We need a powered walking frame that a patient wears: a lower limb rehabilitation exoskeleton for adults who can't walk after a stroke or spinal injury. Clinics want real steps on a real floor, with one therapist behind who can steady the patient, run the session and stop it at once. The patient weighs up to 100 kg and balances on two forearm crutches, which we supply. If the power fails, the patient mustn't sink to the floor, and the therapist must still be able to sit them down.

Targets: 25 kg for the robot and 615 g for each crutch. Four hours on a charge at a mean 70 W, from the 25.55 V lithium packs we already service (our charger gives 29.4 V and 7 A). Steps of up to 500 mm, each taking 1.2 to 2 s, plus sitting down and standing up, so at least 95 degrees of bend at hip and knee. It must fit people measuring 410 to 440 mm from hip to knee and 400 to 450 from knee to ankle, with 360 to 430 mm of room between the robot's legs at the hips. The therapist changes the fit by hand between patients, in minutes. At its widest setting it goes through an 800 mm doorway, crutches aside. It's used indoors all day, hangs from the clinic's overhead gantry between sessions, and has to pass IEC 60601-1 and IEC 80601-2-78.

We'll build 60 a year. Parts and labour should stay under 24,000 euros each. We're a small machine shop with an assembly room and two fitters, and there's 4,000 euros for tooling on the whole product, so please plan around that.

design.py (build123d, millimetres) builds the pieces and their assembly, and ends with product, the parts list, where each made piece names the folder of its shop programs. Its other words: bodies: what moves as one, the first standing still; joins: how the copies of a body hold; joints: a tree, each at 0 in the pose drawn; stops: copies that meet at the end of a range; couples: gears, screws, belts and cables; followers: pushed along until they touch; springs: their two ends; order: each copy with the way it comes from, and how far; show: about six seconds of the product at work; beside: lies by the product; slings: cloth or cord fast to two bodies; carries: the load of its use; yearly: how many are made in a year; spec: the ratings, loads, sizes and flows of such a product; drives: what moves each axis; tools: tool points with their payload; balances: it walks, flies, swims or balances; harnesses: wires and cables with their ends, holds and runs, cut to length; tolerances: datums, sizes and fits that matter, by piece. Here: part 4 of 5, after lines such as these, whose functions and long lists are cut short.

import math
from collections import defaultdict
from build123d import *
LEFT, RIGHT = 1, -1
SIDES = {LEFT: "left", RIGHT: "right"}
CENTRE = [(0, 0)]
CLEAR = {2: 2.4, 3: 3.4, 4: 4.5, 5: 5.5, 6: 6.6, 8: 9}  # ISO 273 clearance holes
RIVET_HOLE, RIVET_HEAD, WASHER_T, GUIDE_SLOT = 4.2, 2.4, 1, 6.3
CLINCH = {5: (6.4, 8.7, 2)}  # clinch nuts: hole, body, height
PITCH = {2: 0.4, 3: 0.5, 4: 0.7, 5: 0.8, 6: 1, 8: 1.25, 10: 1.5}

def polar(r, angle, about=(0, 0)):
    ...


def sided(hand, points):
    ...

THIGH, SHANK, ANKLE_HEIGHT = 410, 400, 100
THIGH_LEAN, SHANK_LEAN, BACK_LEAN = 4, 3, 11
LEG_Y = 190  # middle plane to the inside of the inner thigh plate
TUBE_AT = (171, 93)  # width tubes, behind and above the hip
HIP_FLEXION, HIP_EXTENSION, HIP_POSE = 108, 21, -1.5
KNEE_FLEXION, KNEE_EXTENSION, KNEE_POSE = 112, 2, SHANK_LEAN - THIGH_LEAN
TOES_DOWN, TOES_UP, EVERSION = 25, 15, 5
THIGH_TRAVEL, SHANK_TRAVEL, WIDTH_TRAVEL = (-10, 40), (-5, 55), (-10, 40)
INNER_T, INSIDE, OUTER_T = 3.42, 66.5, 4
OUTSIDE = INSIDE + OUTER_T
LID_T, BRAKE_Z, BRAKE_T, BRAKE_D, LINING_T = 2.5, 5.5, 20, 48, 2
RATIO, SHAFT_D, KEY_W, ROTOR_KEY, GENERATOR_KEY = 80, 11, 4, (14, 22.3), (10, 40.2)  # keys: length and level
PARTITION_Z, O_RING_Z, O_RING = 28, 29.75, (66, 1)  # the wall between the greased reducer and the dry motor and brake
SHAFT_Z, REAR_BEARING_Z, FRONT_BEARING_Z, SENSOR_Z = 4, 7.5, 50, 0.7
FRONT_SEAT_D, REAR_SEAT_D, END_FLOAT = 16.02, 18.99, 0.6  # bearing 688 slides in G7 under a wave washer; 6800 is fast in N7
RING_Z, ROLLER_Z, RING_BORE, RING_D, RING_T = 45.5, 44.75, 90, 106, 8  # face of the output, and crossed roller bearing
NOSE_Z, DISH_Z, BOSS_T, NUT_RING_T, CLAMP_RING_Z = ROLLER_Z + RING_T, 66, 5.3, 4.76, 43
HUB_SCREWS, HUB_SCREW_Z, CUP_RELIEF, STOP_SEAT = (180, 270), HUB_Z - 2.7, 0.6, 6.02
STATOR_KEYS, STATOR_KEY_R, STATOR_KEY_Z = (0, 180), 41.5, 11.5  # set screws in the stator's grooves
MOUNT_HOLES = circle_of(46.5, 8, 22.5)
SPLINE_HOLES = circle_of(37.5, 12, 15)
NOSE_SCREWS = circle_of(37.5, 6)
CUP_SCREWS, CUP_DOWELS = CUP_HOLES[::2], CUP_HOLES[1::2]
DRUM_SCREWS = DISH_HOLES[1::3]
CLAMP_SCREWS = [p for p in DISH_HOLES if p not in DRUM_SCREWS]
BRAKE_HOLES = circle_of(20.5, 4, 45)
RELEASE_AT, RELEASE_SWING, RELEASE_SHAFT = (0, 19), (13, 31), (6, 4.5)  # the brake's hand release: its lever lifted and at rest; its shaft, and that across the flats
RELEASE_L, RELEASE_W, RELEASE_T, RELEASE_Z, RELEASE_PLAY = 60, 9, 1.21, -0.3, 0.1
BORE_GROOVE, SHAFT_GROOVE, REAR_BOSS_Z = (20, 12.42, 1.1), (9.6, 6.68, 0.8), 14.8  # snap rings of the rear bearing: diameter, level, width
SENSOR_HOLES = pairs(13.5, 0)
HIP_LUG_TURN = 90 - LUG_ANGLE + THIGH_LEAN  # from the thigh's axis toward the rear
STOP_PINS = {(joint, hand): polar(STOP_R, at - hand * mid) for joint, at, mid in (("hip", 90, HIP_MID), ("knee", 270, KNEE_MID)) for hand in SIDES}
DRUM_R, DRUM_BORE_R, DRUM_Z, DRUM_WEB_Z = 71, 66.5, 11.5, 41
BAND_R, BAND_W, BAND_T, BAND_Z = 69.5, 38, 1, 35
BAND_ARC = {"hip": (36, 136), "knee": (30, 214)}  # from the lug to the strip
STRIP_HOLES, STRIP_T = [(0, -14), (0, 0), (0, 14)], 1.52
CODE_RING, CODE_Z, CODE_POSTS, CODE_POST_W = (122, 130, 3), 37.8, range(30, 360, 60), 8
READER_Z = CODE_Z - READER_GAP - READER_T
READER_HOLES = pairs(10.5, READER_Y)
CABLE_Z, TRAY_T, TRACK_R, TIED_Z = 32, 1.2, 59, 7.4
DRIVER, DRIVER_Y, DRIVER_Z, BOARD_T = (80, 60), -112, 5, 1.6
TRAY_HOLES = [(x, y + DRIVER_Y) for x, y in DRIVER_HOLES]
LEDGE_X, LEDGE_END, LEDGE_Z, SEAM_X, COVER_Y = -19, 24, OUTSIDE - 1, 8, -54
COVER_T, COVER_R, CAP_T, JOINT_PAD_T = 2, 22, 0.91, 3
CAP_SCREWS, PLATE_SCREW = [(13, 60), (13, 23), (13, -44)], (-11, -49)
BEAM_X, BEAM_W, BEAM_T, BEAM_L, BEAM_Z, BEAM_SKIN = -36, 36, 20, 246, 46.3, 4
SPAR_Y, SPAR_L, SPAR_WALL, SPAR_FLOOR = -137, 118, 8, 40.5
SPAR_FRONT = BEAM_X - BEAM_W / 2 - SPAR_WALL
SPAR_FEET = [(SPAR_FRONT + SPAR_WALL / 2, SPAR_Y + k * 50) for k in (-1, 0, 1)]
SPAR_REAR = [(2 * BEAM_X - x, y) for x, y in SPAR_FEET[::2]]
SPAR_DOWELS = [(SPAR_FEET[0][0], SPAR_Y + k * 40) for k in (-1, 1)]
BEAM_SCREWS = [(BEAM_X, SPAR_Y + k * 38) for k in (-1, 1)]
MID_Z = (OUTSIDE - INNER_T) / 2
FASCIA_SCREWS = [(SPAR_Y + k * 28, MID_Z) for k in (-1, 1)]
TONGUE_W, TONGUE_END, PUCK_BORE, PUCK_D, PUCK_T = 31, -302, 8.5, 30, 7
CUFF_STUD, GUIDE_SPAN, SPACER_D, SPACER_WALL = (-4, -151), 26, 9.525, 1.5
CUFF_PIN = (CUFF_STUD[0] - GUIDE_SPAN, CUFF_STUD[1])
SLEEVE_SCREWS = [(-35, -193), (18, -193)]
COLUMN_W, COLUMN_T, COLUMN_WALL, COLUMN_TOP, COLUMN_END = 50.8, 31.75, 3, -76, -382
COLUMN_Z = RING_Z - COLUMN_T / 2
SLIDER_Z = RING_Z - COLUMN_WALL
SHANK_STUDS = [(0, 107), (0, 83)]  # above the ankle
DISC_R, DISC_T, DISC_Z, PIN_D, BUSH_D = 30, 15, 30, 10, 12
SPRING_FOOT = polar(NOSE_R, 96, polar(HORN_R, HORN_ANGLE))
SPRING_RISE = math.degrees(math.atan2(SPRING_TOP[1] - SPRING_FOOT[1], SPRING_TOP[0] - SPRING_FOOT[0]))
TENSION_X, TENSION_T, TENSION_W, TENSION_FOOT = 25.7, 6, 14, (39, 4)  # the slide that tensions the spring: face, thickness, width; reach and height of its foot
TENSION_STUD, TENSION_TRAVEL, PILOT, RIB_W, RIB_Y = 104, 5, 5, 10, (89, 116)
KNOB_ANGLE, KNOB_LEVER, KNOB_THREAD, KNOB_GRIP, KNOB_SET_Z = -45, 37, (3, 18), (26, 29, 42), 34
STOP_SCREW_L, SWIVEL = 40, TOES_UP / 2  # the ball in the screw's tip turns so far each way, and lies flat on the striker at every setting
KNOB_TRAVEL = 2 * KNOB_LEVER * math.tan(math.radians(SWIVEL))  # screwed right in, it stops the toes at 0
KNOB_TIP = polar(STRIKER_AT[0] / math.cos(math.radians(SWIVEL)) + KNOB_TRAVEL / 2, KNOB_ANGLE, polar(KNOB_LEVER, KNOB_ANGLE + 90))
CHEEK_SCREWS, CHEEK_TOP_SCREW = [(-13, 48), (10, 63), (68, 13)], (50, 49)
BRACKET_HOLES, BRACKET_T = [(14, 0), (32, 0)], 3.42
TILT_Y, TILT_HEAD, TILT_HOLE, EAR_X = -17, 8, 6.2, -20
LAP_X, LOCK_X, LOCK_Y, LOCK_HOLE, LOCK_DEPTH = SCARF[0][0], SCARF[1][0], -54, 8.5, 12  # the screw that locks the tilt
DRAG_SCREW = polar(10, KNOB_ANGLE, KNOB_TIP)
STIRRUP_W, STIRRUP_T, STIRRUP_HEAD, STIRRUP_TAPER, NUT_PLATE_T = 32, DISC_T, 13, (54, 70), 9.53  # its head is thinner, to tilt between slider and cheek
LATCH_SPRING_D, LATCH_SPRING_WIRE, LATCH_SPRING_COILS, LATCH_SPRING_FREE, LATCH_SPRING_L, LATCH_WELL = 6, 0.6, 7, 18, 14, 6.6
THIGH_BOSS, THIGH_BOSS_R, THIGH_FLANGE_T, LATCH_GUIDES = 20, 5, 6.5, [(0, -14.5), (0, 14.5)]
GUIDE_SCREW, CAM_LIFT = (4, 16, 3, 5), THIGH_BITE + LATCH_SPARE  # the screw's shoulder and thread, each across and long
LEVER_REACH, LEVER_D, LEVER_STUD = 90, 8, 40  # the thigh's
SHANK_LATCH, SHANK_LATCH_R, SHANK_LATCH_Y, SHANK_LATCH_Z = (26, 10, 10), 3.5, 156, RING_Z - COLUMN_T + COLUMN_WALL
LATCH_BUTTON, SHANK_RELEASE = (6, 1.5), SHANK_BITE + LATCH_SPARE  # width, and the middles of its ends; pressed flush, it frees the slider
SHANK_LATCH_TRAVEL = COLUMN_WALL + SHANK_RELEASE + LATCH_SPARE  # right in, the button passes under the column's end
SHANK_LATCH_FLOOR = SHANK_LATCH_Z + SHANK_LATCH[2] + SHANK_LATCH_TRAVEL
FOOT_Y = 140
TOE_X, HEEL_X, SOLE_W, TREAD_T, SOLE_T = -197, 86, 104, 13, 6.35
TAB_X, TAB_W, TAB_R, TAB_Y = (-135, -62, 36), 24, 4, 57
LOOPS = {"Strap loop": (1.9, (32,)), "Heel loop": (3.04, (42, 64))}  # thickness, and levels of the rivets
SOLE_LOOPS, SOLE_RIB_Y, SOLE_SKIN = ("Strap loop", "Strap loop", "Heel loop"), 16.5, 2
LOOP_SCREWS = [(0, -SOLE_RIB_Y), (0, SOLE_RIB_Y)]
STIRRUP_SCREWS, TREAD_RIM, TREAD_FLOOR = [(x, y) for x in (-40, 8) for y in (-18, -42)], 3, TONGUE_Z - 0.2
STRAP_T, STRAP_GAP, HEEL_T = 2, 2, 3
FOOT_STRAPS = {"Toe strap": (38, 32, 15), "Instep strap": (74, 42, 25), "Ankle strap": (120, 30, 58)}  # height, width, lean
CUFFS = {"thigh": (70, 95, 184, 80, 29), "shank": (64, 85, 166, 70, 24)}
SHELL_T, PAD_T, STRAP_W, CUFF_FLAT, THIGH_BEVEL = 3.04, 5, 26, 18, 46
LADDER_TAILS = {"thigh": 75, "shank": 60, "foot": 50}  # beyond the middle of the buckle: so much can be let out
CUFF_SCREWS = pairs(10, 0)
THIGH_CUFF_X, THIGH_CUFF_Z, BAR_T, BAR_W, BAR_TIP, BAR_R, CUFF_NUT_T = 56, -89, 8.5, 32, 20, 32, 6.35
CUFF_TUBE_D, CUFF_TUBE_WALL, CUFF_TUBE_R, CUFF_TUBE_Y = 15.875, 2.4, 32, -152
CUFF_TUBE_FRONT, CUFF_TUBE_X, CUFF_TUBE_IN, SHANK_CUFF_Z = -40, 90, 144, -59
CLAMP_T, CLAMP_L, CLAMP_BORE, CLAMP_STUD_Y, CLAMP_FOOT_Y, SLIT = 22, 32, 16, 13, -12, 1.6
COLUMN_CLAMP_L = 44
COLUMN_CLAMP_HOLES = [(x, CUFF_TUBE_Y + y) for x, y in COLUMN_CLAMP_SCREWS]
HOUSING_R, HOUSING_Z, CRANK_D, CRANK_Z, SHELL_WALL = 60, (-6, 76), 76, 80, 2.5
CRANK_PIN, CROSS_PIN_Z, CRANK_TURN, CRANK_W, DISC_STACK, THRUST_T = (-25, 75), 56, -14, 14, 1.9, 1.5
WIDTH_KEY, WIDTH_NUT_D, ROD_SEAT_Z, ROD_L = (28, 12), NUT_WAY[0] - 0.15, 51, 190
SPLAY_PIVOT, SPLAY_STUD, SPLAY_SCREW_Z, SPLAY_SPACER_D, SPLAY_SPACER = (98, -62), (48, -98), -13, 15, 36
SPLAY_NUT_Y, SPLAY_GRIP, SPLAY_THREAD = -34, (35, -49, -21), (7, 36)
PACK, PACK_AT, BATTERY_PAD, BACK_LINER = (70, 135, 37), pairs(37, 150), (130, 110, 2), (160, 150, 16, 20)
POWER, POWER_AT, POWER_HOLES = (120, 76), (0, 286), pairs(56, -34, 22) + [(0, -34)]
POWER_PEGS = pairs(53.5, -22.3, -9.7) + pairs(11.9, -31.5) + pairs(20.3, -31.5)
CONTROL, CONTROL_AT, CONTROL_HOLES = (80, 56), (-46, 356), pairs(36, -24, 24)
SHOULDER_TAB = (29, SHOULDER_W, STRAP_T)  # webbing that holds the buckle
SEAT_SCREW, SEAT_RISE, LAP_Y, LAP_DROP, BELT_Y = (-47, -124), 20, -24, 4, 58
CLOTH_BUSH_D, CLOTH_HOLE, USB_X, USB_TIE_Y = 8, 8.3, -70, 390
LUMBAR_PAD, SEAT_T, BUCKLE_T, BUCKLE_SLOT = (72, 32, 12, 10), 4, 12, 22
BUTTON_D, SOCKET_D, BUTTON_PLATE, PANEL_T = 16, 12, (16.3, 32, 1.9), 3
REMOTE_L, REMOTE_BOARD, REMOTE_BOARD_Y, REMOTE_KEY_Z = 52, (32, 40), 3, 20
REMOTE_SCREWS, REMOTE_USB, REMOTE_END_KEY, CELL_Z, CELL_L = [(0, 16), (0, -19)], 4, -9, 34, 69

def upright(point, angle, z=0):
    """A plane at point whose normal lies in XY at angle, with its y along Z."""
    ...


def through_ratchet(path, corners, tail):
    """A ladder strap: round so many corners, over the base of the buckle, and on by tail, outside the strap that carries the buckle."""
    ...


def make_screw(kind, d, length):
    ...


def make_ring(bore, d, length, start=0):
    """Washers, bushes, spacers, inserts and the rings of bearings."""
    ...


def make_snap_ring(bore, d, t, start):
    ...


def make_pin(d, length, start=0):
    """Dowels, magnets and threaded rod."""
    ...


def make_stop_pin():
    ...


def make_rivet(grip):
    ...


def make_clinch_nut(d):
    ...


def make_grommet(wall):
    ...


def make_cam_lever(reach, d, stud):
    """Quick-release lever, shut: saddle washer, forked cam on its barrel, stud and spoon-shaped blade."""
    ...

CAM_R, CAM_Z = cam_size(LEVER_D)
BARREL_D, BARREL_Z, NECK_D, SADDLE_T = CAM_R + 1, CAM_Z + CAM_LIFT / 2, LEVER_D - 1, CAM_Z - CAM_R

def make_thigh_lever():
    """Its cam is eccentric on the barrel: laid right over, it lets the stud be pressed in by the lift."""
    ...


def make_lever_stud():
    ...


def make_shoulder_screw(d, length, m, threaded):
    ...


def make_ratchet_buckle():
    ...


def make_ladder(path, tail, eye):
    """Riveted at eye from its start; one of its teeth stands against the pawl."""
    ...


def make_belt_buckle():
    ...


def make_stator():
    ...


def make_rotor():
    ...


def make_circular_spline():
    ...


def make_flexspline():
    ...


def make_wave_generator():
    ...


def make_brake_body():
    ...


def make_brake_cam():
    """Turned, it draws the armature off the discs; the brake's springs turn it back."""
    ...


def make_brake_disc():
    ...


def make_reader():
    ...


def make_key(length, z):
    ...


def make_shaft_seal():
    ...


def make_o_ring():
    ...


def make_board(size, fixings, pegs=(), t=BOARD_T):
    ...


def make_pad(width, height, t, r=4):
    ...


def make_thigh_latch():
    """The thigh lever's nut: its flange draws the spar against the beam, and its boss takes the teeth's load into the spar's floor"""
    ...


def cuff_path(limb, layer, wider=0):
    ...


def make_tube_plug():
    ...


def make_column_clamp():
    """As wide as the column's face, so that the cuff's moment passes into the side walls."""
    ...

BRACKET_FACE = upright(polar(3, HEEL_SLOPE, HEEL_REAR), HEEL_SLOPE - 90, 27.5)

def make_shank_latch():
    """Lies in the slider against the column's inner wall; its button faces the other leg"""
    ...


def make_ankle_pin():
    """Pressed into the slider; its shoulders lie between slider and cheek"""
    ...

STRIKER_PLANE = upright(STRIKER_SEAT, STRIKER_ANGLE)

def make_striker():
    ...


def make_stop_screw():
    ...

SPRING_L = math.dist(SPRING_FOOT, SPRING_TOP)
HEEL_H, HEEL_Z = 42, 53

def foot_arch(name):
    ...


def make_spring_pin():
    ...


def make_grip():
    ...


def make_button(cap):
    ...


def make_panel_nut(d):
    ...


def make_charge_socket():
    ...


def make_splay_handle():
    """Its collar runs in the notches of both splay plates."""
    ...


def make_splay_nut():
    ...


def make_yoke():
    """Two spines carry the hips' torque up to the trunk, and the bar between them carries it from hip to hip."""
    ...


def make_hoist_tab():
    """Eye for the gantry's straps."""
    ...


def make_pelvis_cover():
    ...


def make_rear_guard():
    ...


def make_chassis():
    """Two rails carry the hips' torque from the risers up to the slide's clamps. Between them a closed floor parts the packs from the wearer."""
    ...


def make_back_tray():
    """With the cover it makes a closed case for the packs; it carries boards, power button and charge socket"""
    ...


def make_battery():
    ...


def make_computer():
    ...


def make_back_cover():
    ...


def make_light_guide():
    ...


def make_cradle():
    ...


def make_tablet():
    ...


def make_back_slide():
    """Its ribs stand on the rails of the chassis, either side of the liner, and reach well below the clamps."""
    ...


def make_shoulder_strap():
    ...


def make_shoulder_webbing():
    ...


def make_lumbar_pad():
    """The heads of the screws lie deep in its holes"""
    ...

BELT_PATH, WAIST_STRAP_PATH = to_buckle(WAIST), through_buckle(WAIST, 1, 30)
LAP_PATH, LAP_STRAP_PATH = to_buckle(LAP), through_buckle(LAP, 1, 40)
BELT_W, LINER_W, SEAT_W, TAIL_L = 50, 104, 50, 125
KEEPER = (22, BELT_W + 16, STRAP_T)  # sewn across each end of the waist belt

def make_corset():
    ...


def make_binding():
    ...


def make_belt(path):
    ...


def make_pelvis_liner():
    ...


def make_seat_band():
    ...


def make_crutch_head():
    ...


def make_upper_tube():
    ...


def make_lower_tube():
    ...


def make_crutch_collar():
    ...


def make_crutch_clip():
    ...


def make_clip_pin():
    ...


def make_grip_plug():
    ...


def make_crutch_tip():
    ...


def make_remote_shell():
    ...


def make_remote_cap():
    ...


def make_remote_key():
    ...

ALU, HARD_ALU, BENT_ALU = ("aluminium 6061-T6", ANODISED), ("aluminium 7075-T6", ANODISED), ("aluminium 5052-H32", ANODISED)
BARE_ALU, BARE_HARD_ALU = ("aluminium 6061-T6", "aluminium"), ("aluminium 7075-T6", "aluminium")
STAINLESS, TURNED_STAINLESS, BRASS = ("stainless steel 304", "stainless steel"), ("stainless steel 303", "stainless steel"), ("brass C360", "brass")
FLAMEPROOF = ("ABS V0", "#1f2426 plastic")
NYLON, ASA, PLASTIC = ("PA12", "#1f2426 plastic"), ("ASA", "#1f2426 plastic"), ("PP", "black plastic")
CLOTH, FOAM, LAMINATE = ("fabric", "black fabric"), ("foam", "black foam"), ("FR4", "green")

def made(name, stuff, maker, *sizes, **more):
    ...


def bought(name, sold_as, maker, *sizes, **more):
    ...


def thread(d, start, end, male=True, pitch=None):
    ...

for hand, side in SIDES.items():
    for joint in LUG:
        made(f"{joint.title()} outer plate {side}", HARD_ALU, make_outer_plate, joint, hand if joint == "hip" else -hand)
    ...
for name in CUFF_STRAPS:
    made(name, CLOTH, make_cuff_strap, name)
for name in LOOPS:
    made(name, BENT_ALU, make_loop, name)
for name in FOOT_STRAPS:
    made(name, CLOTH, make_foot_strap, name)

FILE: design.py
made("Splay spacer", ALU, make_ring, CLEAR[6], SPLAY_SPACER_D, SPLAY_SPACER)
made("Splay handle", HARD_ALU, make_splay_handle, threads=[thread(10, *[(0, 0, z) for z in SPLAY_THREAD])])
made("Splay nut", ALU, make_splay_nut, threads=[thread(10, (0, SPLAY_NUT_Y - 7, SPLAY_SCREW_Z), (0, SPLAY_NUT_Y + 7, SPLAY_SCREW_Z), False)])
made("Yoke", HARD_ALU, make_yoke)
made("Hoist tab", HARD_ALU, make_hoist_tab)
made("Pelvis cover", NYLON, make_pelvis_cover)
made("Rear guard", ("PA12", "#b9b7b0 plastic"), make_rear_guard)
made("Chassis", HARD_ALU, make_chassis)
made("Back tray", FLAMEPROOF, make_back_tray)
made("Back cover", FLAMEPROOF, make_back_cover)
made("Battery pad", FOAM, make_pad, *BATTERY_PAD)
made("Light guide", ("acrylic", "clear"), make_light_guide)
made("Power board", LAMINATE, make_board, POWER, POWER_HOLES, POWER_PEGS)
made("Controller board", LAMINATE, make_board, CONTROL, CONTROL_HOLES)
made("Tablet cradle", NYLON, make_cradle)
made("Back slide", HARD_ALU, make_back_slide)
made("Back liner", FOAM, make_pad, *BACK_LINER)
made("Shoulder strap", CLOTH, make_shoulder_strap)
made("Shoulder tab", CLOTH, make_pad, *SHOULDER_TAB)
made("Shoulder webbing", CLOTH, make_shoulder_webbing)
made("Lumbar pad", FOAM, make_lumbar_pad)
made("Corset", CLOTH, make_corset)
made("Corset binding", CLOTH, make_binding)
made("Belt keeper", CLOTH, make_pad, *KEEPER)
made("Waist belt", CLOTH, make_belt, BELT_PATH)
made("Waist strap", CLOTH, make_belt, WAIST_STRAP_PATH)
made("Lap belt", CLOTH, make_belt, LAP_PATH)
made("Lap strap", CLOTH, make_belt, LAP_STRAP_PATH)
made("Belt tail", CLOTH, make_pad, BELT_W, TAIL_L, STRAP_T)
made("Pelvis liner", CLOTH, make_pelvis_liner)
made("Seat band", CLOTH, make_seat_band)
made("Crutch upper tube", BARE_ALU, make_upper_tube)
made("Crutch lower tube", BARE_ALU, make_lower_tube)
made("Crutch collar", ("PA12", "#0b55b8 plastic"), make_crutch_collar)
made("Remote shell", NYLON, make_remote_shell)
made("Remote cap", NYLON, make_remote_cap)
made("Remote board", LAMINATE, make_board, REMOTE_BOARD, [], [], 1)
made("Ankle pin", TURNED_STAINLESS, make_ankle_pin)
made("Column clamp", ALU, make_column_clamp)
made("Thigh latch", HARD_ALU, make_thigh_latch)
made("Shank latch", HARD_ALU, make_shank_latch)
made("Latch spring", ("spring steel", "blackened steel"), make_ring, LATCH_SPRING_D - 2 * LATCH_SPRING_WIRE, LATCH_SPRING_D, LATCH_SPRING_L)

MOTOR = "frameless torque motor 85 x 13, bore 51, 1.4 N m, wound for 24 V"
REDUCER = "strain wave reducer parts, size 25, 80 to 1, 63 N m, keyed bore 11 with two set screws"
BRAKE = "spring-applied three-disc brake 1.8 N m, lifted at 24 V and held at 12 V with 1.7 W, bore 11, 48 x 20, with self-resetting hand release"  # 144 N m at the joint
ROLLER = "slim crossed roller bearing 90 x 106 x 8, sealed, 11.8 kN"
ENCODER = "magnetic encoder ring and reader 130, bore 122, absolute 18 bit, 5 V"
STEEL = {"material": "bearing steel", "finish": "bright steel"}
bought("Motor stator", MOTOR, make_stator, material="laminated silicon steel and copper", finish="copper", grams=332)
bought("Motor rotor", MOTOR, make_rotor, material="steel ring with neodymium magnets", finish="nickel", grams=120)
bought("Circular spline", REDUCER, make_circular_spline, material="cast iron", finish="grey steel", grams=210)
bought("Flexspline", REDUCER, make_flexspline, grams=84, **STEEL)
bought("Wave generator", REDUCER, make_wave_generator, grams=126, threads=[thread(4, *[(*polar(r, angle), HUB_SCREW_Z) for r in (SHAFT_D / 2, 12.5)], False) for angle in HUB_SCREWS], **STEEL)
bought("Brake body", BRAKE, make_brake_body, material="mild steel S235", finish="zinc steel", grams=140, threads=[thread(3, (*p, BRAKE_Z), (*p, BRAKE_Z + 8), False) for p in BRAKE_HOLES])
bought("Brake disc", BRAKE, make_brake_disc, material="steel hub with linings", finish="blackened steel", grams=26)
bought("Brake cam", BRAKE, make_brake_cam, material="hardened steel", finish="blackened steel", grams=3, threads=[thread(3, (0, 0, RELEASE_Z - RELEASE_T + 0.1), (0, 0, BRAKE_Z), False)])
bought("Output bearing inner ring", ROLLER, make_ring, RING_BORE, 97.8, RING_T, grams=63, **STEEL)
bought("Output bearing outer ring", ROLLER, make_ring, 98.2, RING_D, RING_T, grams=72, **STEEL)
bought("Rear bearing inner ring", "BEARING 6800", make_ring, 10, 12.88, 5)
bought("Rear bearing outer ring", "BEARING 6800", make_ring, 13.3, 19, 5)
SPRUNG = {"material": "spring steel", "finish": "blackened steel", "flexible": True}
bought("Bore snap ring", "circlip without lugs for a bore of 19, 1 thick (SB 19)", make_snap_ring, 16.6, BORE_GROOVE[0], 1, REAR_BEARING_Z + 5, **SPRUNG)
bought("Shaft snap ring", "circlip without lugs for a shaft of 10, 0.8 thick (SW 10)", make_snap_ring, SHAFT_GROOVE[0], 12.2, SHAFT_GROOVE[2], SHAFT_GROOVE[1], **SPRUNG)
bought("Front bearing inner ring", "BEARING 688", make_ring, 8, 10.56, 5)
bought("Front bearing outer ring", "BEARING 688", make_ring, 10.96, 16, 5)
bought("Encoder ring", ENCODER, make_ring, *CODE_RING, material="bonded ferrite on steel", finish="dark grey plastic", grams=22)
bought("Encoder reader", "read head for an absolute magnetic ring, BiSS, 5 V 0.3 W", make_reader, material="PA6", finish="black plastic", grams=4)
bought("Rotor magnet", "encoder magnet 6 x 2.5, N35H, magnetised across its diameter", make_pin, 6, 2.5, material="sintered neodymium", finish="nickel", grams=0.53)
for name, key in (("Shaft key", ROTOR_KEY), ("Generator key", GENERATOR_KEY)):
    bought(name, f"parallel key DIN 6885 A 4 x 4 x {key[0]}", make_key, *key, material="steel C45", finish="steel")
bought("Shaft seal", "rotary shaft lip seal 14 x 20 x 3, NBR", make_shaft_seal, material="NBR rubber", finish="black rubber", grams=1)
bought("Reducer O-ring", "O-ring 66 x 1, NBR 70", make_o_ring, material="NBR rubber", finish="black rubber")
bought("Preload washer", "wave spring washer 12.5 x 15.7 for bearing 688, free height 1.5, 30 N at 0.6", make_ring, 12.5, 15.7, END_FLOAT, material="spring steel", finish="blackened steel")
for name, d, length in (("Cup dowel", 5, 8), ("Spar dowel", 4, 12)):
    bought(name, f"hardened dowel pin {d} m6 x {length}, steel, ISO 8734", make_pin, d, length, material="hardened steel, 60 HRC", finish="ground steel")
bought("Stop pin", "hardened dowel pin 6 m6 x 16, steel, ISO 8734", make_stop_pin, material="hardened steel, 60 HRC", finish="ground steel", grams=3.55)
bought("Cuff pin", "ISO2338 6x16", make_pin, 6, 16)
bought("Striker", "hardened rest pad 14 x 3, shank 5 p6 x 5", make_striker, material="hardened steel, 58 HRC", finish="ground steel")
bought("Stop screw", f"ball-ended thrust screw M10 x {STOP_SCREW_L}, hardened ball with a flat of 6 that swivels 9 degrees, 18 kN", make_stop_screw, material="hardened steel", finish="blackened steel",
       threads=[thread(10, (0, 0, 2.5), (0, 0, STOP_SCREW_L))])
bought("Guide pin", "ISO2338 6x24", make_pin, 6, 24)
bought("Tube pin", "ISO2338 8x12", make_pin, 8, 12)
bought("Cross pin", "slotted spring pin ISO 8752 3 x 24, heavy duty, 6.32 kN", make_spring_pin, material="spring steel", finish="blackened steel")
bought("Disc springs", "stack of four disc springs 8 x 3.2 x 0.4, free height 2.4, 160 N at 1.9", make_ring, 3.2, 8, DISC_STACK, material="spring steel", finish="blackened steel")
bought("Thrust washer", "PTFE-faced thrust washer 14 x 26 x 1.5", make_ring, 14.2, 26, THRUST_T, material="bronze faced with PTFE", finish="bronze", grams=4)
bought("Rivet washer", "large or penny washer ISO7093 M4, 12 x 1, zinc steel", make_ring, 4.3, 12, WASHER_T, material="mild steel S235", finish="zinc steel")
bought("Drag screw", "set screw M4 x 8 with a nylon tip", make_screw, "Set", 4, 8, material="stainless steel 304", finish="stainless steel", threads=[thread(4, (0, 0, 0), (0, 0, -8))])
bought("Pivot bush", "wrapped composite bush 10 x 12 x 10", make_ring, PIN_D + 0.03, BUSH_D, 10, material="phosphor bronze", finish="bronze")
bought("Ankle bush", "wrapped composite bush 10 x 12 x 15", make_ring, PIN_D + 0.04, BUSH_D, DISC_T, material="phosphor bronze", finish="bronze")
bought("Large washer", "large or penny washer ISO7093 M5, 15 x 1, zinc steel", make_ring, 5.3, 15, 1, material="mild steel S235", finish="zinc steel")
bought("Washer M8", "ISO7089 M8", make_ring, 8.4, 16, 1.6)
bought("Insert", "INSERT M2x3", make_ring, 2, 3, 3, -3)
for d in CLINCH:  # of the hardened stainless kind that 7075 needs
    bought(f"Clinch nut M{d}", f"CLINCH M{d}", make_clinch_nut, d)
for length in (STRAP_T, SEAT_T, PAD_T):
    bought(f"Cloth bush {length}", f"round aluminium spacer 5.3 x {CLOTH_BUSH_D} x {length}", make_ring, 5.3, CLOTH_BUSH_D, length, material="aluminium 6061-T6", finish="aluminium")
bought("Width rod", f"ROD M8x{ROD_L}", make_pin, 8, ROD_L, -ROD_L)
bought("Gap pad", "self-adhesive thermal gap pad 56 x 22 x 6", make_pad, 56, 22, DRIVER_Z + 1, 3, material="silicone", finish="grey silicone", grams=14)
bought("Grommet", "rubber cable grommet 7.5 x 10.5, for a wall of 2.5", make_grommet, SHELL_WALL, material="rubber", finish="black rubber")
bought("Tube plug", "rubber tube plug 16 with a rim", make_tube_plug, material="rubber", finish="black rubber")
for name, grip in (("Cuff rivet", 6), ("Sole rivet", 5), ("Cup rivet", 6), ("Heel rivet", 9), ("Crutch rivet", 30)):
    bought(name, f"RIVET 4x{grip}", make_rivet, grip)
bought("Latch screw", "shoulder screw {} x {}, M{} x {}, 12.9, with thread lock".format(*GUIDE_SCREW), make_shoulder_screw, *GUIDE_SCREW, material="alloy steel 12.9", finish="blackened steel",
       threads=[thread(GUIDE_SCREW[2], (0, 0, 0), (0, 0, -GUIDE_SCREW[3]))])
LIFTING_LEVER = f"quick-release cam lever {LEVER_REACH} with clamp screw M{LEVER_D} x {LEVER_STUD}, lift {CAM_LIFT}"
bought("Thigh lever", LIFTING_LEVER, make_thigh_lever, material="forged aluminium", finish="#202326 paint", grams=29)
bought("Thigh lever stud", LIFTING_LEVER, make_lever_stud, material="steel", finish="blackened steel", grams=26, threads=[thread(LEVER_D, (0, 0, 0), (0, 0, -LEVER_STUD))])
bought("Thigh lever saddle", LIFTING_LEVER, make_ring, LEVER_D + 0.4, 2 * CAM_R + 2, SADDLE_T, material="steel", finish="blackened steel", grams=7)
for name, reach, d, stud, grams in (("Cuff lever", 68, 6, 88, 42), ("Shank lever", 70, 6, 20, 28), ("Clamp lever", 56, 6, 20, 25),
                                    ("Splay lever", 36, 6, 50, 28), ("Height lever", 45, 6, 28, 25)):
    bought(name, f"quick-release cam lever {reach} with clamp screw M{d} x {stud}", make_cam_lever, reach, d, stud, material="steel stud, forged aluminium lever", finish="#202326 paint", grams=grams,
           threads=[thread(d, (0, 0, 0), (0, 0, -stud))])
RATCHET = "sew-on ratchet buckle, {}, with its toothed ladder strap of 20, cut to length"
LADDER = {"material": "PA6", "finish": "black plastic"}
bought("Ratchet buckle", RATCHET.format("silver"), make_ratchet_buckle, material="PA6-GF30", finish="#c9cdd0 plastic", grams=12)
for limb, path, corners in (("thigh", cuff_path("thigh", "strap")[::-1], 2), ("shank", cuff_path("shank", "strap"), 1)):
    bought(f"{limb.title()} ladder", RATCHET.format("silver"), make_ladder, through_ratchet(path, corners, LADDER_TAILS[limb]), LADDER_TAILS[limb], 12, **LADDER)
bought("Foot buckle", RATCHET.format("black"), make_ratchet_buckle, material="PA6-GF30", finish="black plastic", grams=12)
for name in FOOT_STRAPS:
    bought(name.replace("strap", "ladder"), RATCHET.format("black"), make_ladder, through_ratchet(foot_arch(name), 1, LADDER_TAILS["foot"]), LADDER_TAILS["foot"], 11, **LADDER)
bought("Belt buckle", "quick-release belt clip with adjusters, for webbing of 45 to 50", make_belt_buckle, material="acetal (POM)", finish="black plastic", grams=30)
bought("Handle grip", "ribbed foam grip 19 x 34 x 108", make_grip, material="foam", finish="black foam", grams=16)
for name, sold_as, cap, finish in (("Stop button", "emergency stop button 16 mm, low head, latching, 2 NC, 24 V 2 A", 19, "red plastic"), ("Step button", "push button 16 mm, momentary, 2 NO, 24 V 2 A", 19, "black plastic"),
                                   ("Power button", "push button 16 mm, latching, 36 V 3 A", 14, "stainless steel")):
    bought(name, sold_as, make_button, cap, material="PA6", finish=finish, grams=14, threads=[thread(BUTTON_D, (0, 0, 0), (0, 0, -10), pitch=1)])
bought("Charge socket", "DC power socket 5.5 x 2.5, M12, 30 V 10 A", make_charge_socket, material="brass", finish="nickel", grams=9, threads=[thread(SOCKET_D, (0, 0, 0), (0, 0, -12), pitch=1)])
for d in (BUTTON_D, SOCKET_D):
    bought(f"Panel nut M{d}", f"thin hexagon panel nut M{d} x 1", make_panel_nut, d, material="brass", finish="nickel", threads=[thread(d, (0, 0, 0), (0, 0, -2.5), False, 1)])
bought("Battery pack", "lithium-ion battery pack 7S2P 25.55 V 7 Ah, 20 A, with protection board and thermistor", make_battery, material="PVC sleeve on 14 cells", finish="#2a5fb0 plastic", grams=750)
bought("Computer module", "computer module 65 x 56, 5 V 4 W, with Wi-Fi, Bluetooth and heat sink", make_computer, material="FR4", finish="green plastic", grams=40)
bought("Tablet", "7 inch tablet 1280 x 800, with its own battery", make_tablet, material="glass and plastic", finish="black plastic", grams=280)
HANDLE, CLIP = "moulded forearm crutch handle with open cuff, hollow grip and end plug, for a tube of 22, 130 kg", "crutch spring clip with steel pin 6, for a tube of 22"
bought("Crutch head", HANDLE, make_crutch_head, material="PP", finish="#0b55b8 plastic", grams=270)
bought("Crutch grip plug", HANDLE, make_grip_plug, material="PP", finish="#0b55b8 plastic", grams=2)
bought("Crutch clip", CLIP, make_crutch_clip, material="PA6", finish="#0b55b8 plastic", grams=2)
bought("Crutch clip pin", CLIP, make_clip_pin, material="stainless steel 304", finish="stainless steel", grams=6)
bought("Crutch tip", "rubber crutch tip 19", make_crutch_tip, material="rubber", finish="black rubber", grams=65)
bought("Remote cell", "lithium-ion cell 18650 3.63 V 2.6 Ah with protection board, thermistor and leads", make_pin, 18.5, CELL_L, material="steel can", finish="#2a5fb0 plastic", grams=48)
bought("Remote display", "OLED display module 0.66 inch, I2C, 3.3 V", make_pad, 20, 22, 3, 0.5, material="glass", finish="black plastic", grams=3)
bought("Remote key", "rubber key cap 11", make_remote_key, material="rubber", finish="black rubber")


# Where each copy sits, and the order in which it goes in

PLACES, BODIES, ORDER, JOINS, BESIDE = defaultdict(list), {"back": []}, [], [], []
JOINTS, STOPS, COUPLES, FOLLOWERS, DRIVES, SPRINGS, HARNESSES = [], [], [], [], [], [], []
UP, DOWN, FLIP = (0, 0, 1), (0, 0, -1), Rot(180, 0, 0)
SEATED = {f"{side} {joint}": angle for side in SIDES.values() for joint, angle in (("hip", 50), ("knee", 70))}  # lifts the feet off the floor for a setting; nothing interlocks
STANDARDS = {"Cap": "ISO4762 M", "Button": "ISO7380 M", "Flat": "ISO10642 M", "Set": "ISO4026 M", "Tapping": "TAPPING "}


def point(frame, *xyz):
    return [round(v, 3) for v in (frame * Pos(*xyz)).position]


def way(frame, *xyz):
    return [round(v, 6) for v in ((frame * Pos(*xyz)).position - frame.position).normalized()]


def join(kind, first, *others):
    JOINS.extend([first, other, kind] for other in others)


def joint_at(name, kind, on, moves, frame, at, axis, **more):
    JOINTS.append({"name": name, "type": kind, "on": on, "moves": moves, "at": point(frame, *at), "axis": way(frame, *axis), **more})


def stopped(name, ends, *between):
    STOPS.extend({"joint": name, "at": end, "between": list(between)} for end in ends)


class Bench:
    """A list of steps: the robot itself, or a group that is built aside."""

    def __init__(self, name=None):
        self.name, self.steps = name, [] if name else ORDER

    def step(self, copies, frame, side, travel):
        """side: the way that they come from, or a list of moves from their place outward."""
        moves = {"path": [[round(math.hypot(*move) * v, 3) for v in way(frame, *move)] for move in side]} if isinstance(side, list) else {"from": way(frame, *side), "travel": travel}
        self.steps.append({"put": copies, **moves} if self.steps else {"put": copies})

    def together(self, items, side=UP, travel=90):
        copies = []
        for piece, body, place in items:
            PLACES[piece].append(place)
            copies.append(f"{piece}-{len(PLACES[piece])}")
            BODIES.setdefault(body, []).append(copies[-1])
        self.step(copies, items[0][2], side, travel)
        return copies

    def put(self, piece, body, place, side=UP, travel=90):
        return self.together([(piece, body, place)], side, travel)[0]

    def threaded(self, piece, body, place):
        copy = self.put(piece, body, place)
        self.steps[-1] = {"put": [copy], "in_place": "threaded"}
        return copy

    def several(self, piece, body, frame, points, z, down=False, travel=90):
        return self.together([(piece, body, frame * Pos(x, y, z) * Rot(180 * down, 0, 0)) for x, y in points], UP, travel)

    def screws(self, kind, d, length, body, frame, points, z, down=False, travel=90):
        name = f"{kind} screw {'M' * (kind != 'Tapping')}{d}x{length}"
        bought(name, f"{STANDARDS[kind]}{d}x{length}", make_screw, kind, d, length, finish="blackened steel" if kind == "Flat" and length < 25 else "stainless steel")
        return self.several(name, body, frame, points, z, down, travel)

    def take(self, other, frame, side=UP, travel=90):
        ORDER.append({"group": other.name, "steps": other.steps})
        self.step([f"@{other.name}"], frame, side, travel)

    def holding(self, copy, frame, side, travel):
        """For the last step, a sprung copy is held off its place."""
        self.steps[-1]["aside"] = {copy: [round(travel * v, 3) for v in way(frame, *side)]}


KNEE_AT = polar(THIGH, THIGH_LEAN - 90)
ANKLE_AT = polar(SHANK, SHANK_LEAN - 90, KNEE_AT)
HIP_HEIGHT = ANKLE_HEIGHT - ANKLE_AT[1]
BACK = Pos(TUBE_AT[0], 0, HIP_HEIGHT + TUBE_AT[1]) * Rot(0, -BACK_LEAN, 0) * Plane.YZ.location


def leg_frame(hand, at=(0, 0), lean=0):
    return Plane((at[0], -hand * LEG_Y, HIP_HEIGHT + at[1]), x_dir=(hand, 0, 0), z_dir=(0, -hand, 0)).location * Rot(0, 0, hand * lean)


def facing(hand, plane):
    """The place of a plane of the left side, on either side."""
    flip = lambda v: (hand * v.X, v.Y, v.Z)
    return Plane(flip(plane.origin), x_dir=flip(plane.x_dir), z_dir=flip(plane.z_dir)).location


def across(hand, x, y, z):
    """X to the rear and Y inward, for what wraps round a limb."""
    return facing(hand, Plane((x, y, z), x_dir=(1, 0, 0), z_dir=(0, hand, 0)))

def build_drive(side, joint, hand, frame, case, link):
    """Motor, brake, reducer and output bearing as one cartridge."""
    name, rotor = f"{side} {joint}", f"{side} {joint} rotor"
    out = frame * Rot(0, 0, -hand * (HIP_LUG_TURN if joint == "hip" else KNEE_POSE))
    at = lambda z: frame * Pos(0, 0, z)
    unit, parts = Bench(f"{name} drive"), {"frame": frame, "out": out, "hand": hand}
    housing = unit.put("Motor housing", case, frame)
    unit.put("Circular spline", case, frame, DOWN)
    unit.together([("Output bearing inner ring", case, at(ROLLER_Z)), ("Output bearing outer ring", link, at(ROLLER_Z))])
    unit.put("Nose ring", case, frame)
    unit.screws("Flat", 4, 12, case, frame, NOSE_SCREWS, NOSE_Z + INNER_T)
    pin = unit.put("Stop pin", case, frame * Pos(*STOP_PINS[joint, hand], ROLLER_Z))
    join("press", pin, housing)

    output = Bench(f"{name} output")
    dish = output.put(f"{joint.title()} output dish", link, out)
    join("press", output.put("Pivot bush", link, at(DISH_Z - 10)), dish)
    output.put("Preload washer", link, at(FRONT_BEARING_Z + 5), DOWN)
    join("press", dish, *output.several("Cup dowel", link, out, CUP_DOWELS, DISH_Z - 8.2))
    cup = output.put("Flexspline", link, out, DOWN)
    output.put("Nut ring", link, out, DOWN)
    output.screws("Flat", 5, 16, link, out, CUP_SCREWS, DISH_Z)
    unit.take(output, frame)
    clamp = unit.put("Clamp ring", link, out, DOWN)
    unit.screws("Cap", 3, 8, link, out, CLAMP_SCREWS, CLAMP_RING_Z, True)

    spindle = Bench(f"{name} spindle")
    shaft = spindle.put("Rotor shaft", rotor, frame)
    join("glue", spindle.put("Rotor magnet", rotor, at(SHAFT_Z), DOWN), shaft)
    spindle.put("Generator key", rotor, frame, (1, 0, 0))
    generator = spindle.put("Wave generator", rotor, frame)
    for angle in HUB_SCREWS:
        spindle.screws("Set", 4, 6, rotor, frame * upright((0, 0), angle, HUB_SCREW_Z).location, CENTRE, SHAFT_D / 2 + 6)
    front = spindle.together([("Front bearing inner ring", rotor, at(FRONT_BEARING_Z)), ("Front bearing outer ring", link, at(FRONT_BEARING_Z))])
    unit.take(spindle, frame, DOWN)

    wall = Bench(f"{name} seals")
    partition = wall.put("Seal plate", case, frame)
    join("press", wall.put("Shaft seal", case, frame, DOWN), partition)
    wall.put("Reducer O-ring", case, frame)
    unit.take(wall, frame, DOWN)
    unit.screws("Flat", 4, 20, case, frame, SPLINE_HOLES, PARTITION_Z, True)
    unit.put("Shaft key", rotor, frame, [(2.7, 0, 0), (0, 0, -60)])
    unit.put("Adapter ring", case, frame, DOWN)
    parts["stator"] = unit.put("Motor stator", case, frame, DOWN)  # it slides in on heat paste, and comes out again for work on the reducer
    for angle in STATOR_KEYS:
        unit.screws("Set", 3, 8, case, frame * upright((0, 0), angle, STATOR_KEY_Z).location, CENTRE, STATOR_KEY_R + 8)
    bell = Bench(f"{name} magnets")
    sleeve = bell.put("Rotor sleeve", rotor, frame)
    magnets = bell.put("Motor rotor", rotor, frame, DOWN)
    join("glue", magnets, sleeve)
    unit.take(bell, frame, DOWN)

    rear = Bench(f"{name} lid")
    lid = rear.put("Motor lid", case, frame)
    back = rear.together([("Rear bearing inner ring", rotor, at(REAR_BEARING_Z)), ("Rear bearing outer ring", case, at(REAR_BEARING_Z))])
    join("snap", rear.put("Bore snap ring", case, frame), lid)
    parts["release"] = frame * Pos(*RELEASE_AT) * Rot(0, 0, 90 - hand * (90 - RELEASE_SWING[1]))
    parts["brake"] = rear.together([("Brake body", case, frame), ("Brake disc", rotor, frame), ("Brake cam", f"{name} release", parts["release"])])[0]
    rear.screws("Flat", 3, 12, case, frame, BRAKE_HOLES, 0, True)
    unit.take(rear, frame, DOWN)  # pressed on by the bearing's inner ring, through the lid's bore, with the shaft on a post through the pivot bush
    join("snap", unit.put("Shaft snap ring", rotor, frame, DOWN), shaft)
    parts["sensor"] = unit.put("Sensor board", case, at(SENSOR_Z), DOWN)
    unit.screws("Cap", 2, 4, case, frame, SENSOR_HOLES, SENSOR_Z, True)
    join("press", shaft, front[0], back[0])
    join("press", back[1], lid)

    drum = parts["drum"] = unit.put(f"{joint.title()} drum", link, out, DOWN)
    unit.screws("Cap", 3, 10, link, out, DRUM_SCREWS, DRUM_WEB_Z, True)
    join("glue", unit.put("Encoder ring", link, at(CODE_Z), DOWN), clamp)
    end = 90 + hand * BAND_ARC[joint][1]
    sweep = BAND_ARC[joint][1] - BAND_ARC[joint][0]
    seam = out * upright(polar(BAND_R + BAND_T, end), end, BAND_Z).location
    join("press", drum, *unit.several("Insert", link, seam, STRIP_HOLES, -BAND_T))  # knurled, and melted in
    join("glue", unit.put(f"{joint.title()} rim band", link, out * Pos(0, 0, BAND_Z) * Rot(0, 0, end) * Rot(90 + 90 * hand, 0, 0), (*polar(1, sweep / 2), 0)), drum)
    unit.put("Band strip", link, seam)
    unit.screws("Flat", 2, 5, link, seam, STRIP_HOLES, STRIP_T)
    if joint == "hip":
        parts["grommet"] = unit.put("Grommet", link, out * upright((0, DRUM_BORE_R - 0.5), 90, CABLE_Z).location)
        join("snap", parts["grommet"], drum)

    ends = [-HIP_EXTENSION - HIP_POSE, HIP_FLEXION - HIP_POSE] if joint == "hip" else [-KNEE_EXTENSION - KNEE_POSE, KNEE_FLEXION - KNEE_POSE]
    joint_at(name, "hinge", *((link, case) if joint == "hip" else (case, link)), frame, (0, 0, ROLLER_Z + RING_T / 2), (0, 0, -hand), range=ends)
    joint_at(rotor, "hinge", case, rotor, frame, (0, 0, PARTITION_Z), (0, 0, hand if joint == "hip" else -hand))
    stopped(name, ends, pin, dish)
    COUPLES.append({"follows": rotor, "drive": name, "ratio": -RATIO, "between": [generator, cup], "unit": True})
    DRIVES.append({"joint": name, "by": [parts["stator"], magnets], "rated": 63, "peak": 137, "speed": 183, "brake": True})
    return unit, parts


def build_thigh_half(side, joint, hand, frame, case, link):
    unit, parts = build_drive(side, joint, hand, frame, case, link)
    half = Bench(f"{side} {joint} half")
    parts["plate"] = half.put(f"Inner plate {'A' if hand == LEFT else 'B'}", case, frame)
    if joint == "hip":
        join("press", *half.several("Clinch nut M5", case, frame, sided(hand, [SEAT_SCREW]), 0), parts["plate"])
    parts["tray"] = half.put("Driver tray", case, frame)
    parts["reader"] = half.put("Encoder reader", case, frame)
    half.screws("Tapping", 2.2, 9.5, case, frame, READER_HOLES, READER_Z + 3)
    join("glue", half.put("Gap pad", case, frame * Pos(0, DRIVER_Y)), parts["plate"])
    parts["driver"] = half.put("Driver board", case, frame * Pos(0, DRIVER_Y, DRIVER_Z))
    half.screws("Cap", 3, 10, case, frame, TRAY_HOLES, DRIVER_Z + BOARD_T)
    half.take(unit, frame)
    parts["last"] = half.screws("Flat", 4, 12, case, frame, MOUNT_HOLES, -INNER_T, True)[0]
    if joint == "knee":
        half.put(f"Gap sleeve {side}", case, frame)
        half.screws("Button", 3, 5, case, frame, sided(hand, SLEEVE_SCREWS), 1.9)
    front = Bench(f"{side} {joint} spar")
    parts["spar"] = front.put("Thigh spar", case, frame if hand == LEFT else frame * Pos(0, 2 * SPAR_Y) * Rot(0, 0, 180))
    front.put(f"{joint.title()} fascia", case, frame * Pos(0, 0, MID_Z) * Rot(0, 90 - 90 * hand, 0), (-1, 0, 0))
    front.screws("Tapping", 2.9, 16, case, frame * facing(hand, Plane.YZ), [(y, hand * z) for y, z in FASCIA_SCREWS], SPAR_FRONT + SPAR_WALL)
    if joint == "hip":
        latch, under = f"{side} thigh latch", frame * Pos(hand * BEAM_X, SPAR_Y, SPAR_FLOOR) * FLIP
        parts["latch"] = front.put("Thigh latch", latch, frame * Pos(hand * BEAM_X, SPAR_Y), DOWN)
        for spot, coil in zip(LATCH_GUIDES, front.several("Latch spring", case, under, LATCH_GUIDES, GUIDE_SCREW[1] - LATCH_SPRING_L)):
            SPRINGS.append({"copy": coil, "from": [case, point(under, *spot, GUIDE_SCREW[1])], "to": [latch, point(under, *spot, GUIDE_SCREW[1] - LATCH_SPRING_L)]})
        front.several("Latch screw", case, under, LATCH_GUIDES, 0)
    half.take(front, frame, (-hand, 0, 0))
    join("press", parts["spar"], *half.several("Spar dowel", case, frame * FLIP, [(x, -y) for x, y in sided(hand, SPAR_DOWELS)], INNER_T - 12))
    half.screws("Flat", 4, 12, case, frame, sided(hand, SPAR_FEET), -INNER_T, True)
    release, ends = f"{side} {joint} release", [0, RELEASE_SWING[1] - RELEASE_SWING[0]]
    lever = half.put("Release lever", release, parts["release"] * Pos(0, 0, RELEASE_Z - RELEASE_T / 2) * Rot(-90, 0, 0), (0, 1, 0))
    half.screws("Button", 3, 5, release, parts["release"], CENTRE, RELEASE_Z - RELEASE_T, True)
    joint_at(release, "hinge", case, release, parts["release"], (0, 0, BRAKE_Z + 4), (0, 0, -hand), range=ends, holds_by="hand")
    stopped(release, ends, lever, parts["plate"])
    join("glue", half.put("Joint pad", case, frame * Pos(0, 0, -INNER_T - JOINT_PAD_T / 2) * Rot(0, 90 - 90 * hand, 0), (0, 0, -hand)), parts["plate"])
    return half, parts


def build_cuff(bench, limb, body, frame):
    half, shell, depth, height, straps = CUFFS[limb]
    cuff = bench.put(f"{limb.title()} cuff shell", body, frame, (-1, 0, 0), 200)
    bench.several("Large washer", body, frame * Plane.YZ.location, CUFF_SCREWS, -SHELL_T, True, 200)
    bench.screws("Button", 5, 12, body, frame * Plane.YZ.location, CUFF_SCREWS, -SHELL_T - WASHER_T, True, 200)
    join("glue", bench.put(f"{limb.title()} rear pad", body, frame, (-1, 0, 0), 200), cuff)
    front = Bench(f"{body} straps")
    pad = front.put(f"{limb.title()} front pad", body, frame)
    a, b = cuff_path(limb, "strap")[1:3]
    turn, webbing, over = (225, "Thigh outer strap", Pos()) if limb == "thigh" else (180, "Shank strap", FLIP)
    for z in (-straps, straps):
        strap = front.put(webbing, body, frame * Pos(0, 0, z) * over, (-1, 0, 0), 130)
        seat = upright(polar(STRAP_T / 2, turn, ((a[0] + b[0]) / 2, (a[1] + b[1]) / 2)), turn)
        ladder, buckle = front.together([(f"{limb.title()} ladder", body, frame * Pos(0, 0, z)), ("Ratchet buckle", body, frame * Pos(0, 0, z) * over * seat.location)], (-1, 0, 0), 130)
        join("sew", strap, buckle, pad)
    bench.take(front, frame, (-1, 0, 0))
    for s in (-1, 1):
        for piece, face in (("Rivet washer", half + STRAP_T), ("Cuff rivet", half + STRAP_T + WASHER_T)):
            rivets = bench.several(piece, body, frame * Plane.XZ.location, [(12 - shell, z) for z in (-straps, straps)], s * face, s < 0, 12)
    return rivets[0]


def build_thigh(hand):
    side = SIDES[hand]
    upper, lower, cuff = f"{side} thigh", f"{side} lower thigh", f"{side} thigh cuff"
    hip = leg_frame(hand, lean=THIGH_LEAN)
    knee = hip * Pos(0, -THIGH) * Rot(0, 0, 180)
    thigh, top = build_thigh_half(side, "hip", hand, hip, upper, f"{side} arm")
    below, low = build_thigh_half(side, "knee", -hand, knee, lower, f"{side} shank")
    stud, guide = sided(-hand, [CUFF_STUD, CUFF_PIN])
    pin = below.put("Cuff pin", lower, knee * Pos(*guide, -16), DOWN)
    join("press", pin, low["plate"])
    beam = below.put("Thigh beam", lower, hip * Pos(hand * BEAM_X, -THIGH / 2, BEAM_Z))
    below.screws("Cap", 6, 10, lower, knee, sided(-hand, BEAM_SCREWS), BEAM_Z + BEAM_SKIN)
    thigh.take(below, hip, (0, -1, 0), 140)
    thigh.holding(top["latch"], hip, DOWN, CAM_LIFT)
    low["spacer"] = thigh.put("Thigh spacer", lower, knee * Pos(*stud))
    for joint, body, frame, h in (("Knee", lower, knee, -hand), ("Hip", upper, hip, hand)):
        thigh.put("Pivot stub", body, frame)
        thigh.put(f"{joint} outer plate {side}", body, frame)
        thigh.screws("Flat", 4, 12, body, frame, sided(h, SPAR_FEET), OUTSIDE)
        thigh.screws("Flat", 4, 12, body, frame, sided(h, SPAR_REAR), LEDGE_Z)
        thigh.several("Large washer", body, frame, CENTRE, OUTSIDE)
        thigh.screws("Button", 5, 10, body, frame, CENTRE, OUTSIDE + 1)
        thigh.put("Joint cap", body, frame * Pos(0, 0, LEDGE_Z + CAP_T / 2) * Rot(0, 90 - 90 * h, 0), (0, 0, h))
        thigh.screws("Button", 3, 4, body, frame, sided(h, CAP_SCREWS), LEDGE_Z + CAP_T)
        thigh.screws("Button", 3, 4, body, frame, sided(h, [PLATE_SCREW]), OUTSIDE)
    clamp = hip * Pos(hand * BEAM_X, SPAR_Y, BEAM_Z + BEAM_T)
    thigh.put("Clamp puck", upper, clamp)
    latch, handle, head, over = f"{side} thigh latch", f"{side} thigh lever", clamp * Pos(0, 0, PUCK_T) * Rot(0, 0, 90), 180
    screw, saddle, lever = thigh.together([("Thigh lever stud", latch, head), ("Thigh lever saddle", upper, head), ("Thigh lever", handle, head)])
    joint_at(latch, "slide", upper, latch, clamp, (0, 0, SPAR_FLOOR - BEAM_Z - BEAM_T), DOWN, range=[0, CAM_LIFT], after={handle: over})
    stopped(latch, [0], top["latch"], top["spar"])
    stopped(latch, [CAM_LIFT], lever, saddle)
    joint_at(handle, "hinge", latch, handle, head, (0, 0, BARREL_Z), (0, -1, 0), range=[0, over], holds_by=[lever, saddle])
    stopped(handle, [0, over], lever, screw)
    joint_at(f"{side} thigh length", "slide", upper, lower, clamp, (0, 0, -BEAM_T / 2), (0, -1, 0), range=THIGH_TRAVEL, holds_by=[top["latch"], beam], after={**SEATED, handle: over, latch: CAM_LIFT})
    stopped(f"{side} thigh length", THIGH_TRAVEL, screw, beam)

    wrap, height = Bench(cuff), -THIGH - CUFF_STUD[1]
    bar = wrap.put("Cuff bar", cuff, hip * across(hand, 0, height, 0))
    build_cuff(wrap, "thigh", cuff, hip * across(hand, THIGH_CUFF_X, height, THIGH_CUFF_Z))
    wrap.put("Cuff nut", lower, knee * Pos(*stud, -INNER_T - BAR_T - CUFF_NUT_T) * Rot(0, 0, 90 - 90 * hand), (1, 0, 0), 160)
    thigh.take(wrap, hip, DOWN)
    return thigh, top, low, (bar, pin, stud)


def build_shank(hand):
    side = SIDES[hand]
    shank, arm, cuff, slide, setter, tension, disc_body, foot = (f"{side} {name}" for name in ("shank", "cuff tube", "shank cuff", "slider", "stop knob", "spring slide", "ankle disc", "foot"))
    knee, ankle = leg_frame(hand, KNEE_AT, SHANK_LEAN), leg_frame(hand, ANKLE_AT, SHANK_LEAN)
    leg, sleeve = Bench(f"{side} shank"), Bench(f"{side} column")
    column = sleeve.put(f"Shank column {side}", shank, knee)
    join("glue", sleeve.put("Nut plate", shank, knee * Pos(0, 0, SLIDER_Z - NUT_PLATE_T) * Rot(0, 0, 180), (0, -1, 0)), column)

    low = Bench(f"{side} ankle")
    slider = low.put(f"Shank slider {side}", slide, ankle)
    join("press", low.put("Ankle pin", slide, ankle), slider)
    pivot = Pos(ANKLE_AT[0], -hand * (LEG_Y + DISC_Z), ANKLE_HEIGHT) * Plane.XZ.location
    rocker = Bench(disc_body)
    disc = rocker.put("Ankle disc", disc_body, pivot)
    striker = rocker.put("Striker", disc_body, pivot * STRIKER_PLANE.location)
    join("press", disc, striker, rocker.put("Ankle bush", disc_body, ankle * Pos(0, 0, DISC_Z - DISC_T / 2)))
    coil = ankle * facing(hand, upright(SPRING_FOOT, SPRING_RISE, DISC_Z))
    SPRINGS.append({"copy": rocker.put("Ankle spring", tension, coil), "from": [tension, point(coil, 0, 0, SPRING_L)], "to": [disc_body, point(coil, 0, 0, 0)]})
    pusher = rocker.put("Spring slide", tension, ankle * Pos(0, 0, DISC_Z) * Rot(0, 90 - 90 * hand, 0), (0, 1, 0))
    low.take(rocker, ankle)
    low.put(f"Ankle cheek {side}", slide, ankle)
    low.screws("Flat", 5, 16, slide, ankle, sided(hand, CHEEK_SCREWS), SLIDER_Z)
    low.screws("Button", 3, 10, slide, ankle, sided(hand, [CHEEK_TOP_SCREW]), SLIDER_Z)
    spindle = ankle * facing(hand, upright(KNOB_TIP, KNOB_ANGLE, DISC_Z))
    stop = low.put("Stop screw", setter, spindle)
    low.put("Stop knob", setter, spindle)
    low.screws("Set", 3, 8, setter, spindle * Plane.YZ.location, [(0, KNOB_SET_Z)], KNOB_GRIP[0] / 2, travel=12)
    drag = low.several("Drag screw", slide, ankle, sided(hand, [DRAG_SCREW]), DISC_Z - 13, True)[0]  # its nylon tip drags on the stop screw's thread
    joint_at(f"{side} ankle limit", "screw", slide, setter, spindle, (0, 0, 8), DOWN, pitch=PITCH[10], range=[0, KNOB_TRAVEL / PITCH[10] * 360], holds_by=[drag, stop])
    low.put("Ankle bracket", slide, ankle * facing(hand, BRACKET_FACE))
    low.screws("Flat", 4, 8, slide, ankle * facing(hand, BRACKET_FACE), BRACKET_HOLES, BRACKET_T)
    leg.take(low, ankle)

    catch, well = f"{side} shank latch", ankle * Pos(0, SHANK_LATCH_Y, SHANK_LATCH_FLOOR - LATCH_SPRING_L)
    SPRINGS.append({"copy": leg.put("Latch spring", slide, well, DOWN), "from": [slide, point(well, 0, 0, LATCH_SPRING_L)], "to": [catch, point(well, 0, 0, 0)]})
    latch = leg.put("Shank latch", catch, ankle * Pos(0, SHANK_LATCH_Y), DOWN)
    leg.take(sleeve, knee, (0, 1, 0), 245)
    leg.holding(latch, ankle, UP, SHANK_LATCH_TRAVEL)
    joint_at(catch, "slide", slide, catch, well, (0, 0, 0), UP, range=[0, SHANK_LATCH_TRAVEL])
    stopped(catch, [0], latch, column)
    stopped(catch, [SHANK_LATCH_TRAVEL], latch, slider)
    levers = leg.together([("Shank lever", slide, ankle * Pos(x, y, RING_Z) * Rot(0, 0, 90 - 88 * hand)) for x, y in SHANK_STUDS])
    third = leg.put("Clamp lever", slide, ankle * facing(hand, Plane((TENSION_X + TENSION_T, TENSION_STUD, DISC_Z), x_dir=(0, 1, 0), z_dir=(1, 0, 0))))
    joint_at(f"{side} ankle tension", "slide", slide, tension, ankle, (hand * TENSION_X, TENSION_STUD, DISC_Z), (0, -1, 0), range=[0, TENSION_TRAVEL], holds_by=[slider, pusher])
    stopped(f"{side} ankle tension", [0, TENSION_TRAVEL], third, pusher)

    clamps = [knee * Plane((0, CUFF_TUBE_Y, RING_Z + CLAMP_T / 2), x_dir=(0, 0, 1), z_dir=(-1, 0, 0)).location,
              knee * Plane((hand * CUFF_TUBE_X, CUFF_TUBE_Y, SHANK_CUFF_Z), x_dir=(hand, 0, 0), z_dir=(0, 0, hand)).location]
    first = leg.put("Column clamp", shank, clamps[0], (1, 0, 0))
    leg.screws("Button", 5, 12, shank, knee, COLUMN_CLAMP_HOLES, SLIDER_Z, True)
    bow = knee * across(hand, 0, CUFF_TUBE_Y, RING_Z + CLAMP_T / 2)
    tube = leg.put("Cuff tube", arm, bow, (1, 0, 0), 140)
    wrap = Bench(cuff)
    second = wrap.put("Tube clamp", cuff, clamps[1])
    rivet = build_cuff(wrap, "shank", cuff, knee * across(hand, CUFF_TUBE_X - CLAMP_T / 2, CUFF_TUBE_Y + CLAMP_FOOT_Y, SHANK_CUFF_Z))
    leg.take(wrap, knee, DOWN, 110)
    plugs = [leg.put("Tube plug", arm, bow * end.location) for end in (upright((CUFF_TUBE_FRONT, 0), 180), upright((CUFF_TUBE_X, CUFF_TUBE_IN), 90))]
    join("press", tube, *plugs)
    for body, clamp in zip((shank, cuff), clamps):
        leg.put("Clamp lever", body, clamp * Plane((CLAMP_T / 2, CLAMP_STUD_Y, 0), x_dir=(0, -1, 0), z_dir=(1, 0, 0)).location)
    depth = [COLUMN_CLAMP_L / 2 + CUFF_TUBE_R - CUFF_TUBE_X - 1.7, -CUFF_TUBE_FRONT - COLUMN_CLAMP_L / 2]  # forward until the bend meets the clamp
    aside = [SHANK_CUFF_Z + CUFFS["shank"][0] + STRAP_T + WASHER_T + RIVET_HEAD - RING_Z + COLUMN_T, CUFF_TUBE_IN - RING_Z - (CLAMP_T + CLAMP_L) / 2 + SHANK_CUFF_Z]
    joint_at(f"{cuff} depth", "slide", shank, arm, bow, (0, 0, 0), (1, 0, 0), range=depth, holds_by=[first, tube])
    joint_at(f"{cuff} side", "slide", arm, cuff, clamps[1], (0, 0, 0), (0, 0, -hand), range=aside, holds_by=[second, tube])
    # Only the plugs are meant as stops; the other two ends are where pieces meet
    for name, end, *pair in (("depth", depth[0], first, tube), ("depth", depth[1], first, plugs[0]), ("side", aside[0], rivet, column), ("side", aside[1], second, plugs[1])):
        stopped(f"{cuff} {name}", [end], *pair)

    sole, floor = Bench(foot), Pos(ANKLE_AT[0], -hand * FOOT_Y, 0)
    plate = sole.put("Foot plate", foot, floor)
    outward = floor * Rot(0, 0, 90 - 90 * hand)
    stirrup = sole.put(f"Stirrup {side}", foot, outward, DOWN, 110)
    sole.screws("Flat", 6, 12, foot, outward, sided(hand, STIRRUP_SCREWS), TREAD_T + SOLE_T)
    join("glue", sole.put("Insole", foot, floor * Pos(0, 0, TREAD_T + SOLE_T)), plate)
    for x, loop, (name, (height, width, lean)) in zip(TAB_X, SOLE_LOOPS, FOOT_STRAPS.items()):
        (t, levels), flank = LOOPS[loop], floor * Plane.XZ.location
        tabs = sole.put(loop, foot, floor * Pos(x, 0, 0) * Rot(0, -90, 0), (-1, 0, 0))
        sole.screws("Button", 3, 8, foot, floor * Pos(x, 0), LOOP_SCREWS, TREAD_T - t, True)
        if loop == "Heel loop":
            cup = sole.put("Heel cup", foot, floor * Pos(0, 0, HEEL_Z))
            for s in (-1, 1):
                join("stake", *sole.several("Cup rivet", foot, flank, [(x, levels[0])], s * (TAB_Y + t), s < 0, 12), cup, tabs)
        arch = floor * Pos(x, 0, levels[-1]) * Rot(0, -90 - lean, 0)
        outer = arch * Rot(90 - 90 * hand, 0, 0)
        strap = sole.put(name, foot, outer, (1, 0, 0), 160)
        seat = outer * upright((height + STRAP_T / 2, 0), 0).location * Rot(0, 0, 180)
        ladder, buckle = sole.together([(name.replace("strap", "ladder"), foot, outer * FLIP), ("Foot buckle", foot, seat)], (1, 0, 0), 160)
        join("sew", buckle, strap)
        for s in (-1, 1):
            for piece, face in (("Rivet washer", STRAP_T), ("Heel rivet" if loop == "Heel loop" else "Sole rivet", STRAP_T + WASHER_T)):
                rivet = sole.several(piece, foot, flank, [(x, levels[-1])], s * (TAB_Y + t + face), s < 0, 12)[0]
            join("stake", rivet, strap if s == hand else ladder, tabs)
    join("glue", sole.put("Tread", foot, floor, DOWN), plate)
    leg.take(sole, floor, DOWN, 140)
    lap, lock = pivot * Plane.YZ.location, [(LOCK_Y, hand * (LOCK_Y - TILT_Y) * math.tan(math.radians(EVERSION / 2)))]
    leg.screws("Cap", 6, 35, foot, lap, [(TILT_Y, 0)], EAR_X, True, 220)
    leg.several("Large washer", foot, lap, lock, -STIRRUP_W / 2, True, 220)
    leg.screws("Cap", 5, 20, foot, lap, lock, -STIRRUP_W / 2 - 1, True, 220)

    joint_at(f"{side} shank length", "slide", shank, slide, ankle, (0, SHANK_STUDS[0][1], COLUMN_Z), (0, -1, 0), range=SHANK_TRAVEL, holds_by=[latch, column], after={**SEATED, catch: SHANK_RELEASE})
    for end, lever in zip(SHANK_TRAVEL, levers):
        stopped(f"{side} shank length", [end], lever, column)
    joint_at(f"{side} ankle", "hinge", slide, disc_body, pivot, (0, 0, 0), DOWN, range=[-TOES_DOWN, TOES_UP], after=SEATED)
    stopped(f"{side} ankle", [TOES_UP], striker, stop)
    stopped(f"{side} ankle", [-TOES_DOWN], disc, slider)
    joint_at(f"{side} foot tilt", "hinge", disc_body, foot, pivot, (0, TILT_Y, 0), (-hand, 0, 0), range=[0, EVERSION], holds_by=[disc, stirrup], after=SEATED)
    stopped(f"{side} foot tilt", [0, EVERSION], disc, stirrup)
    return leg
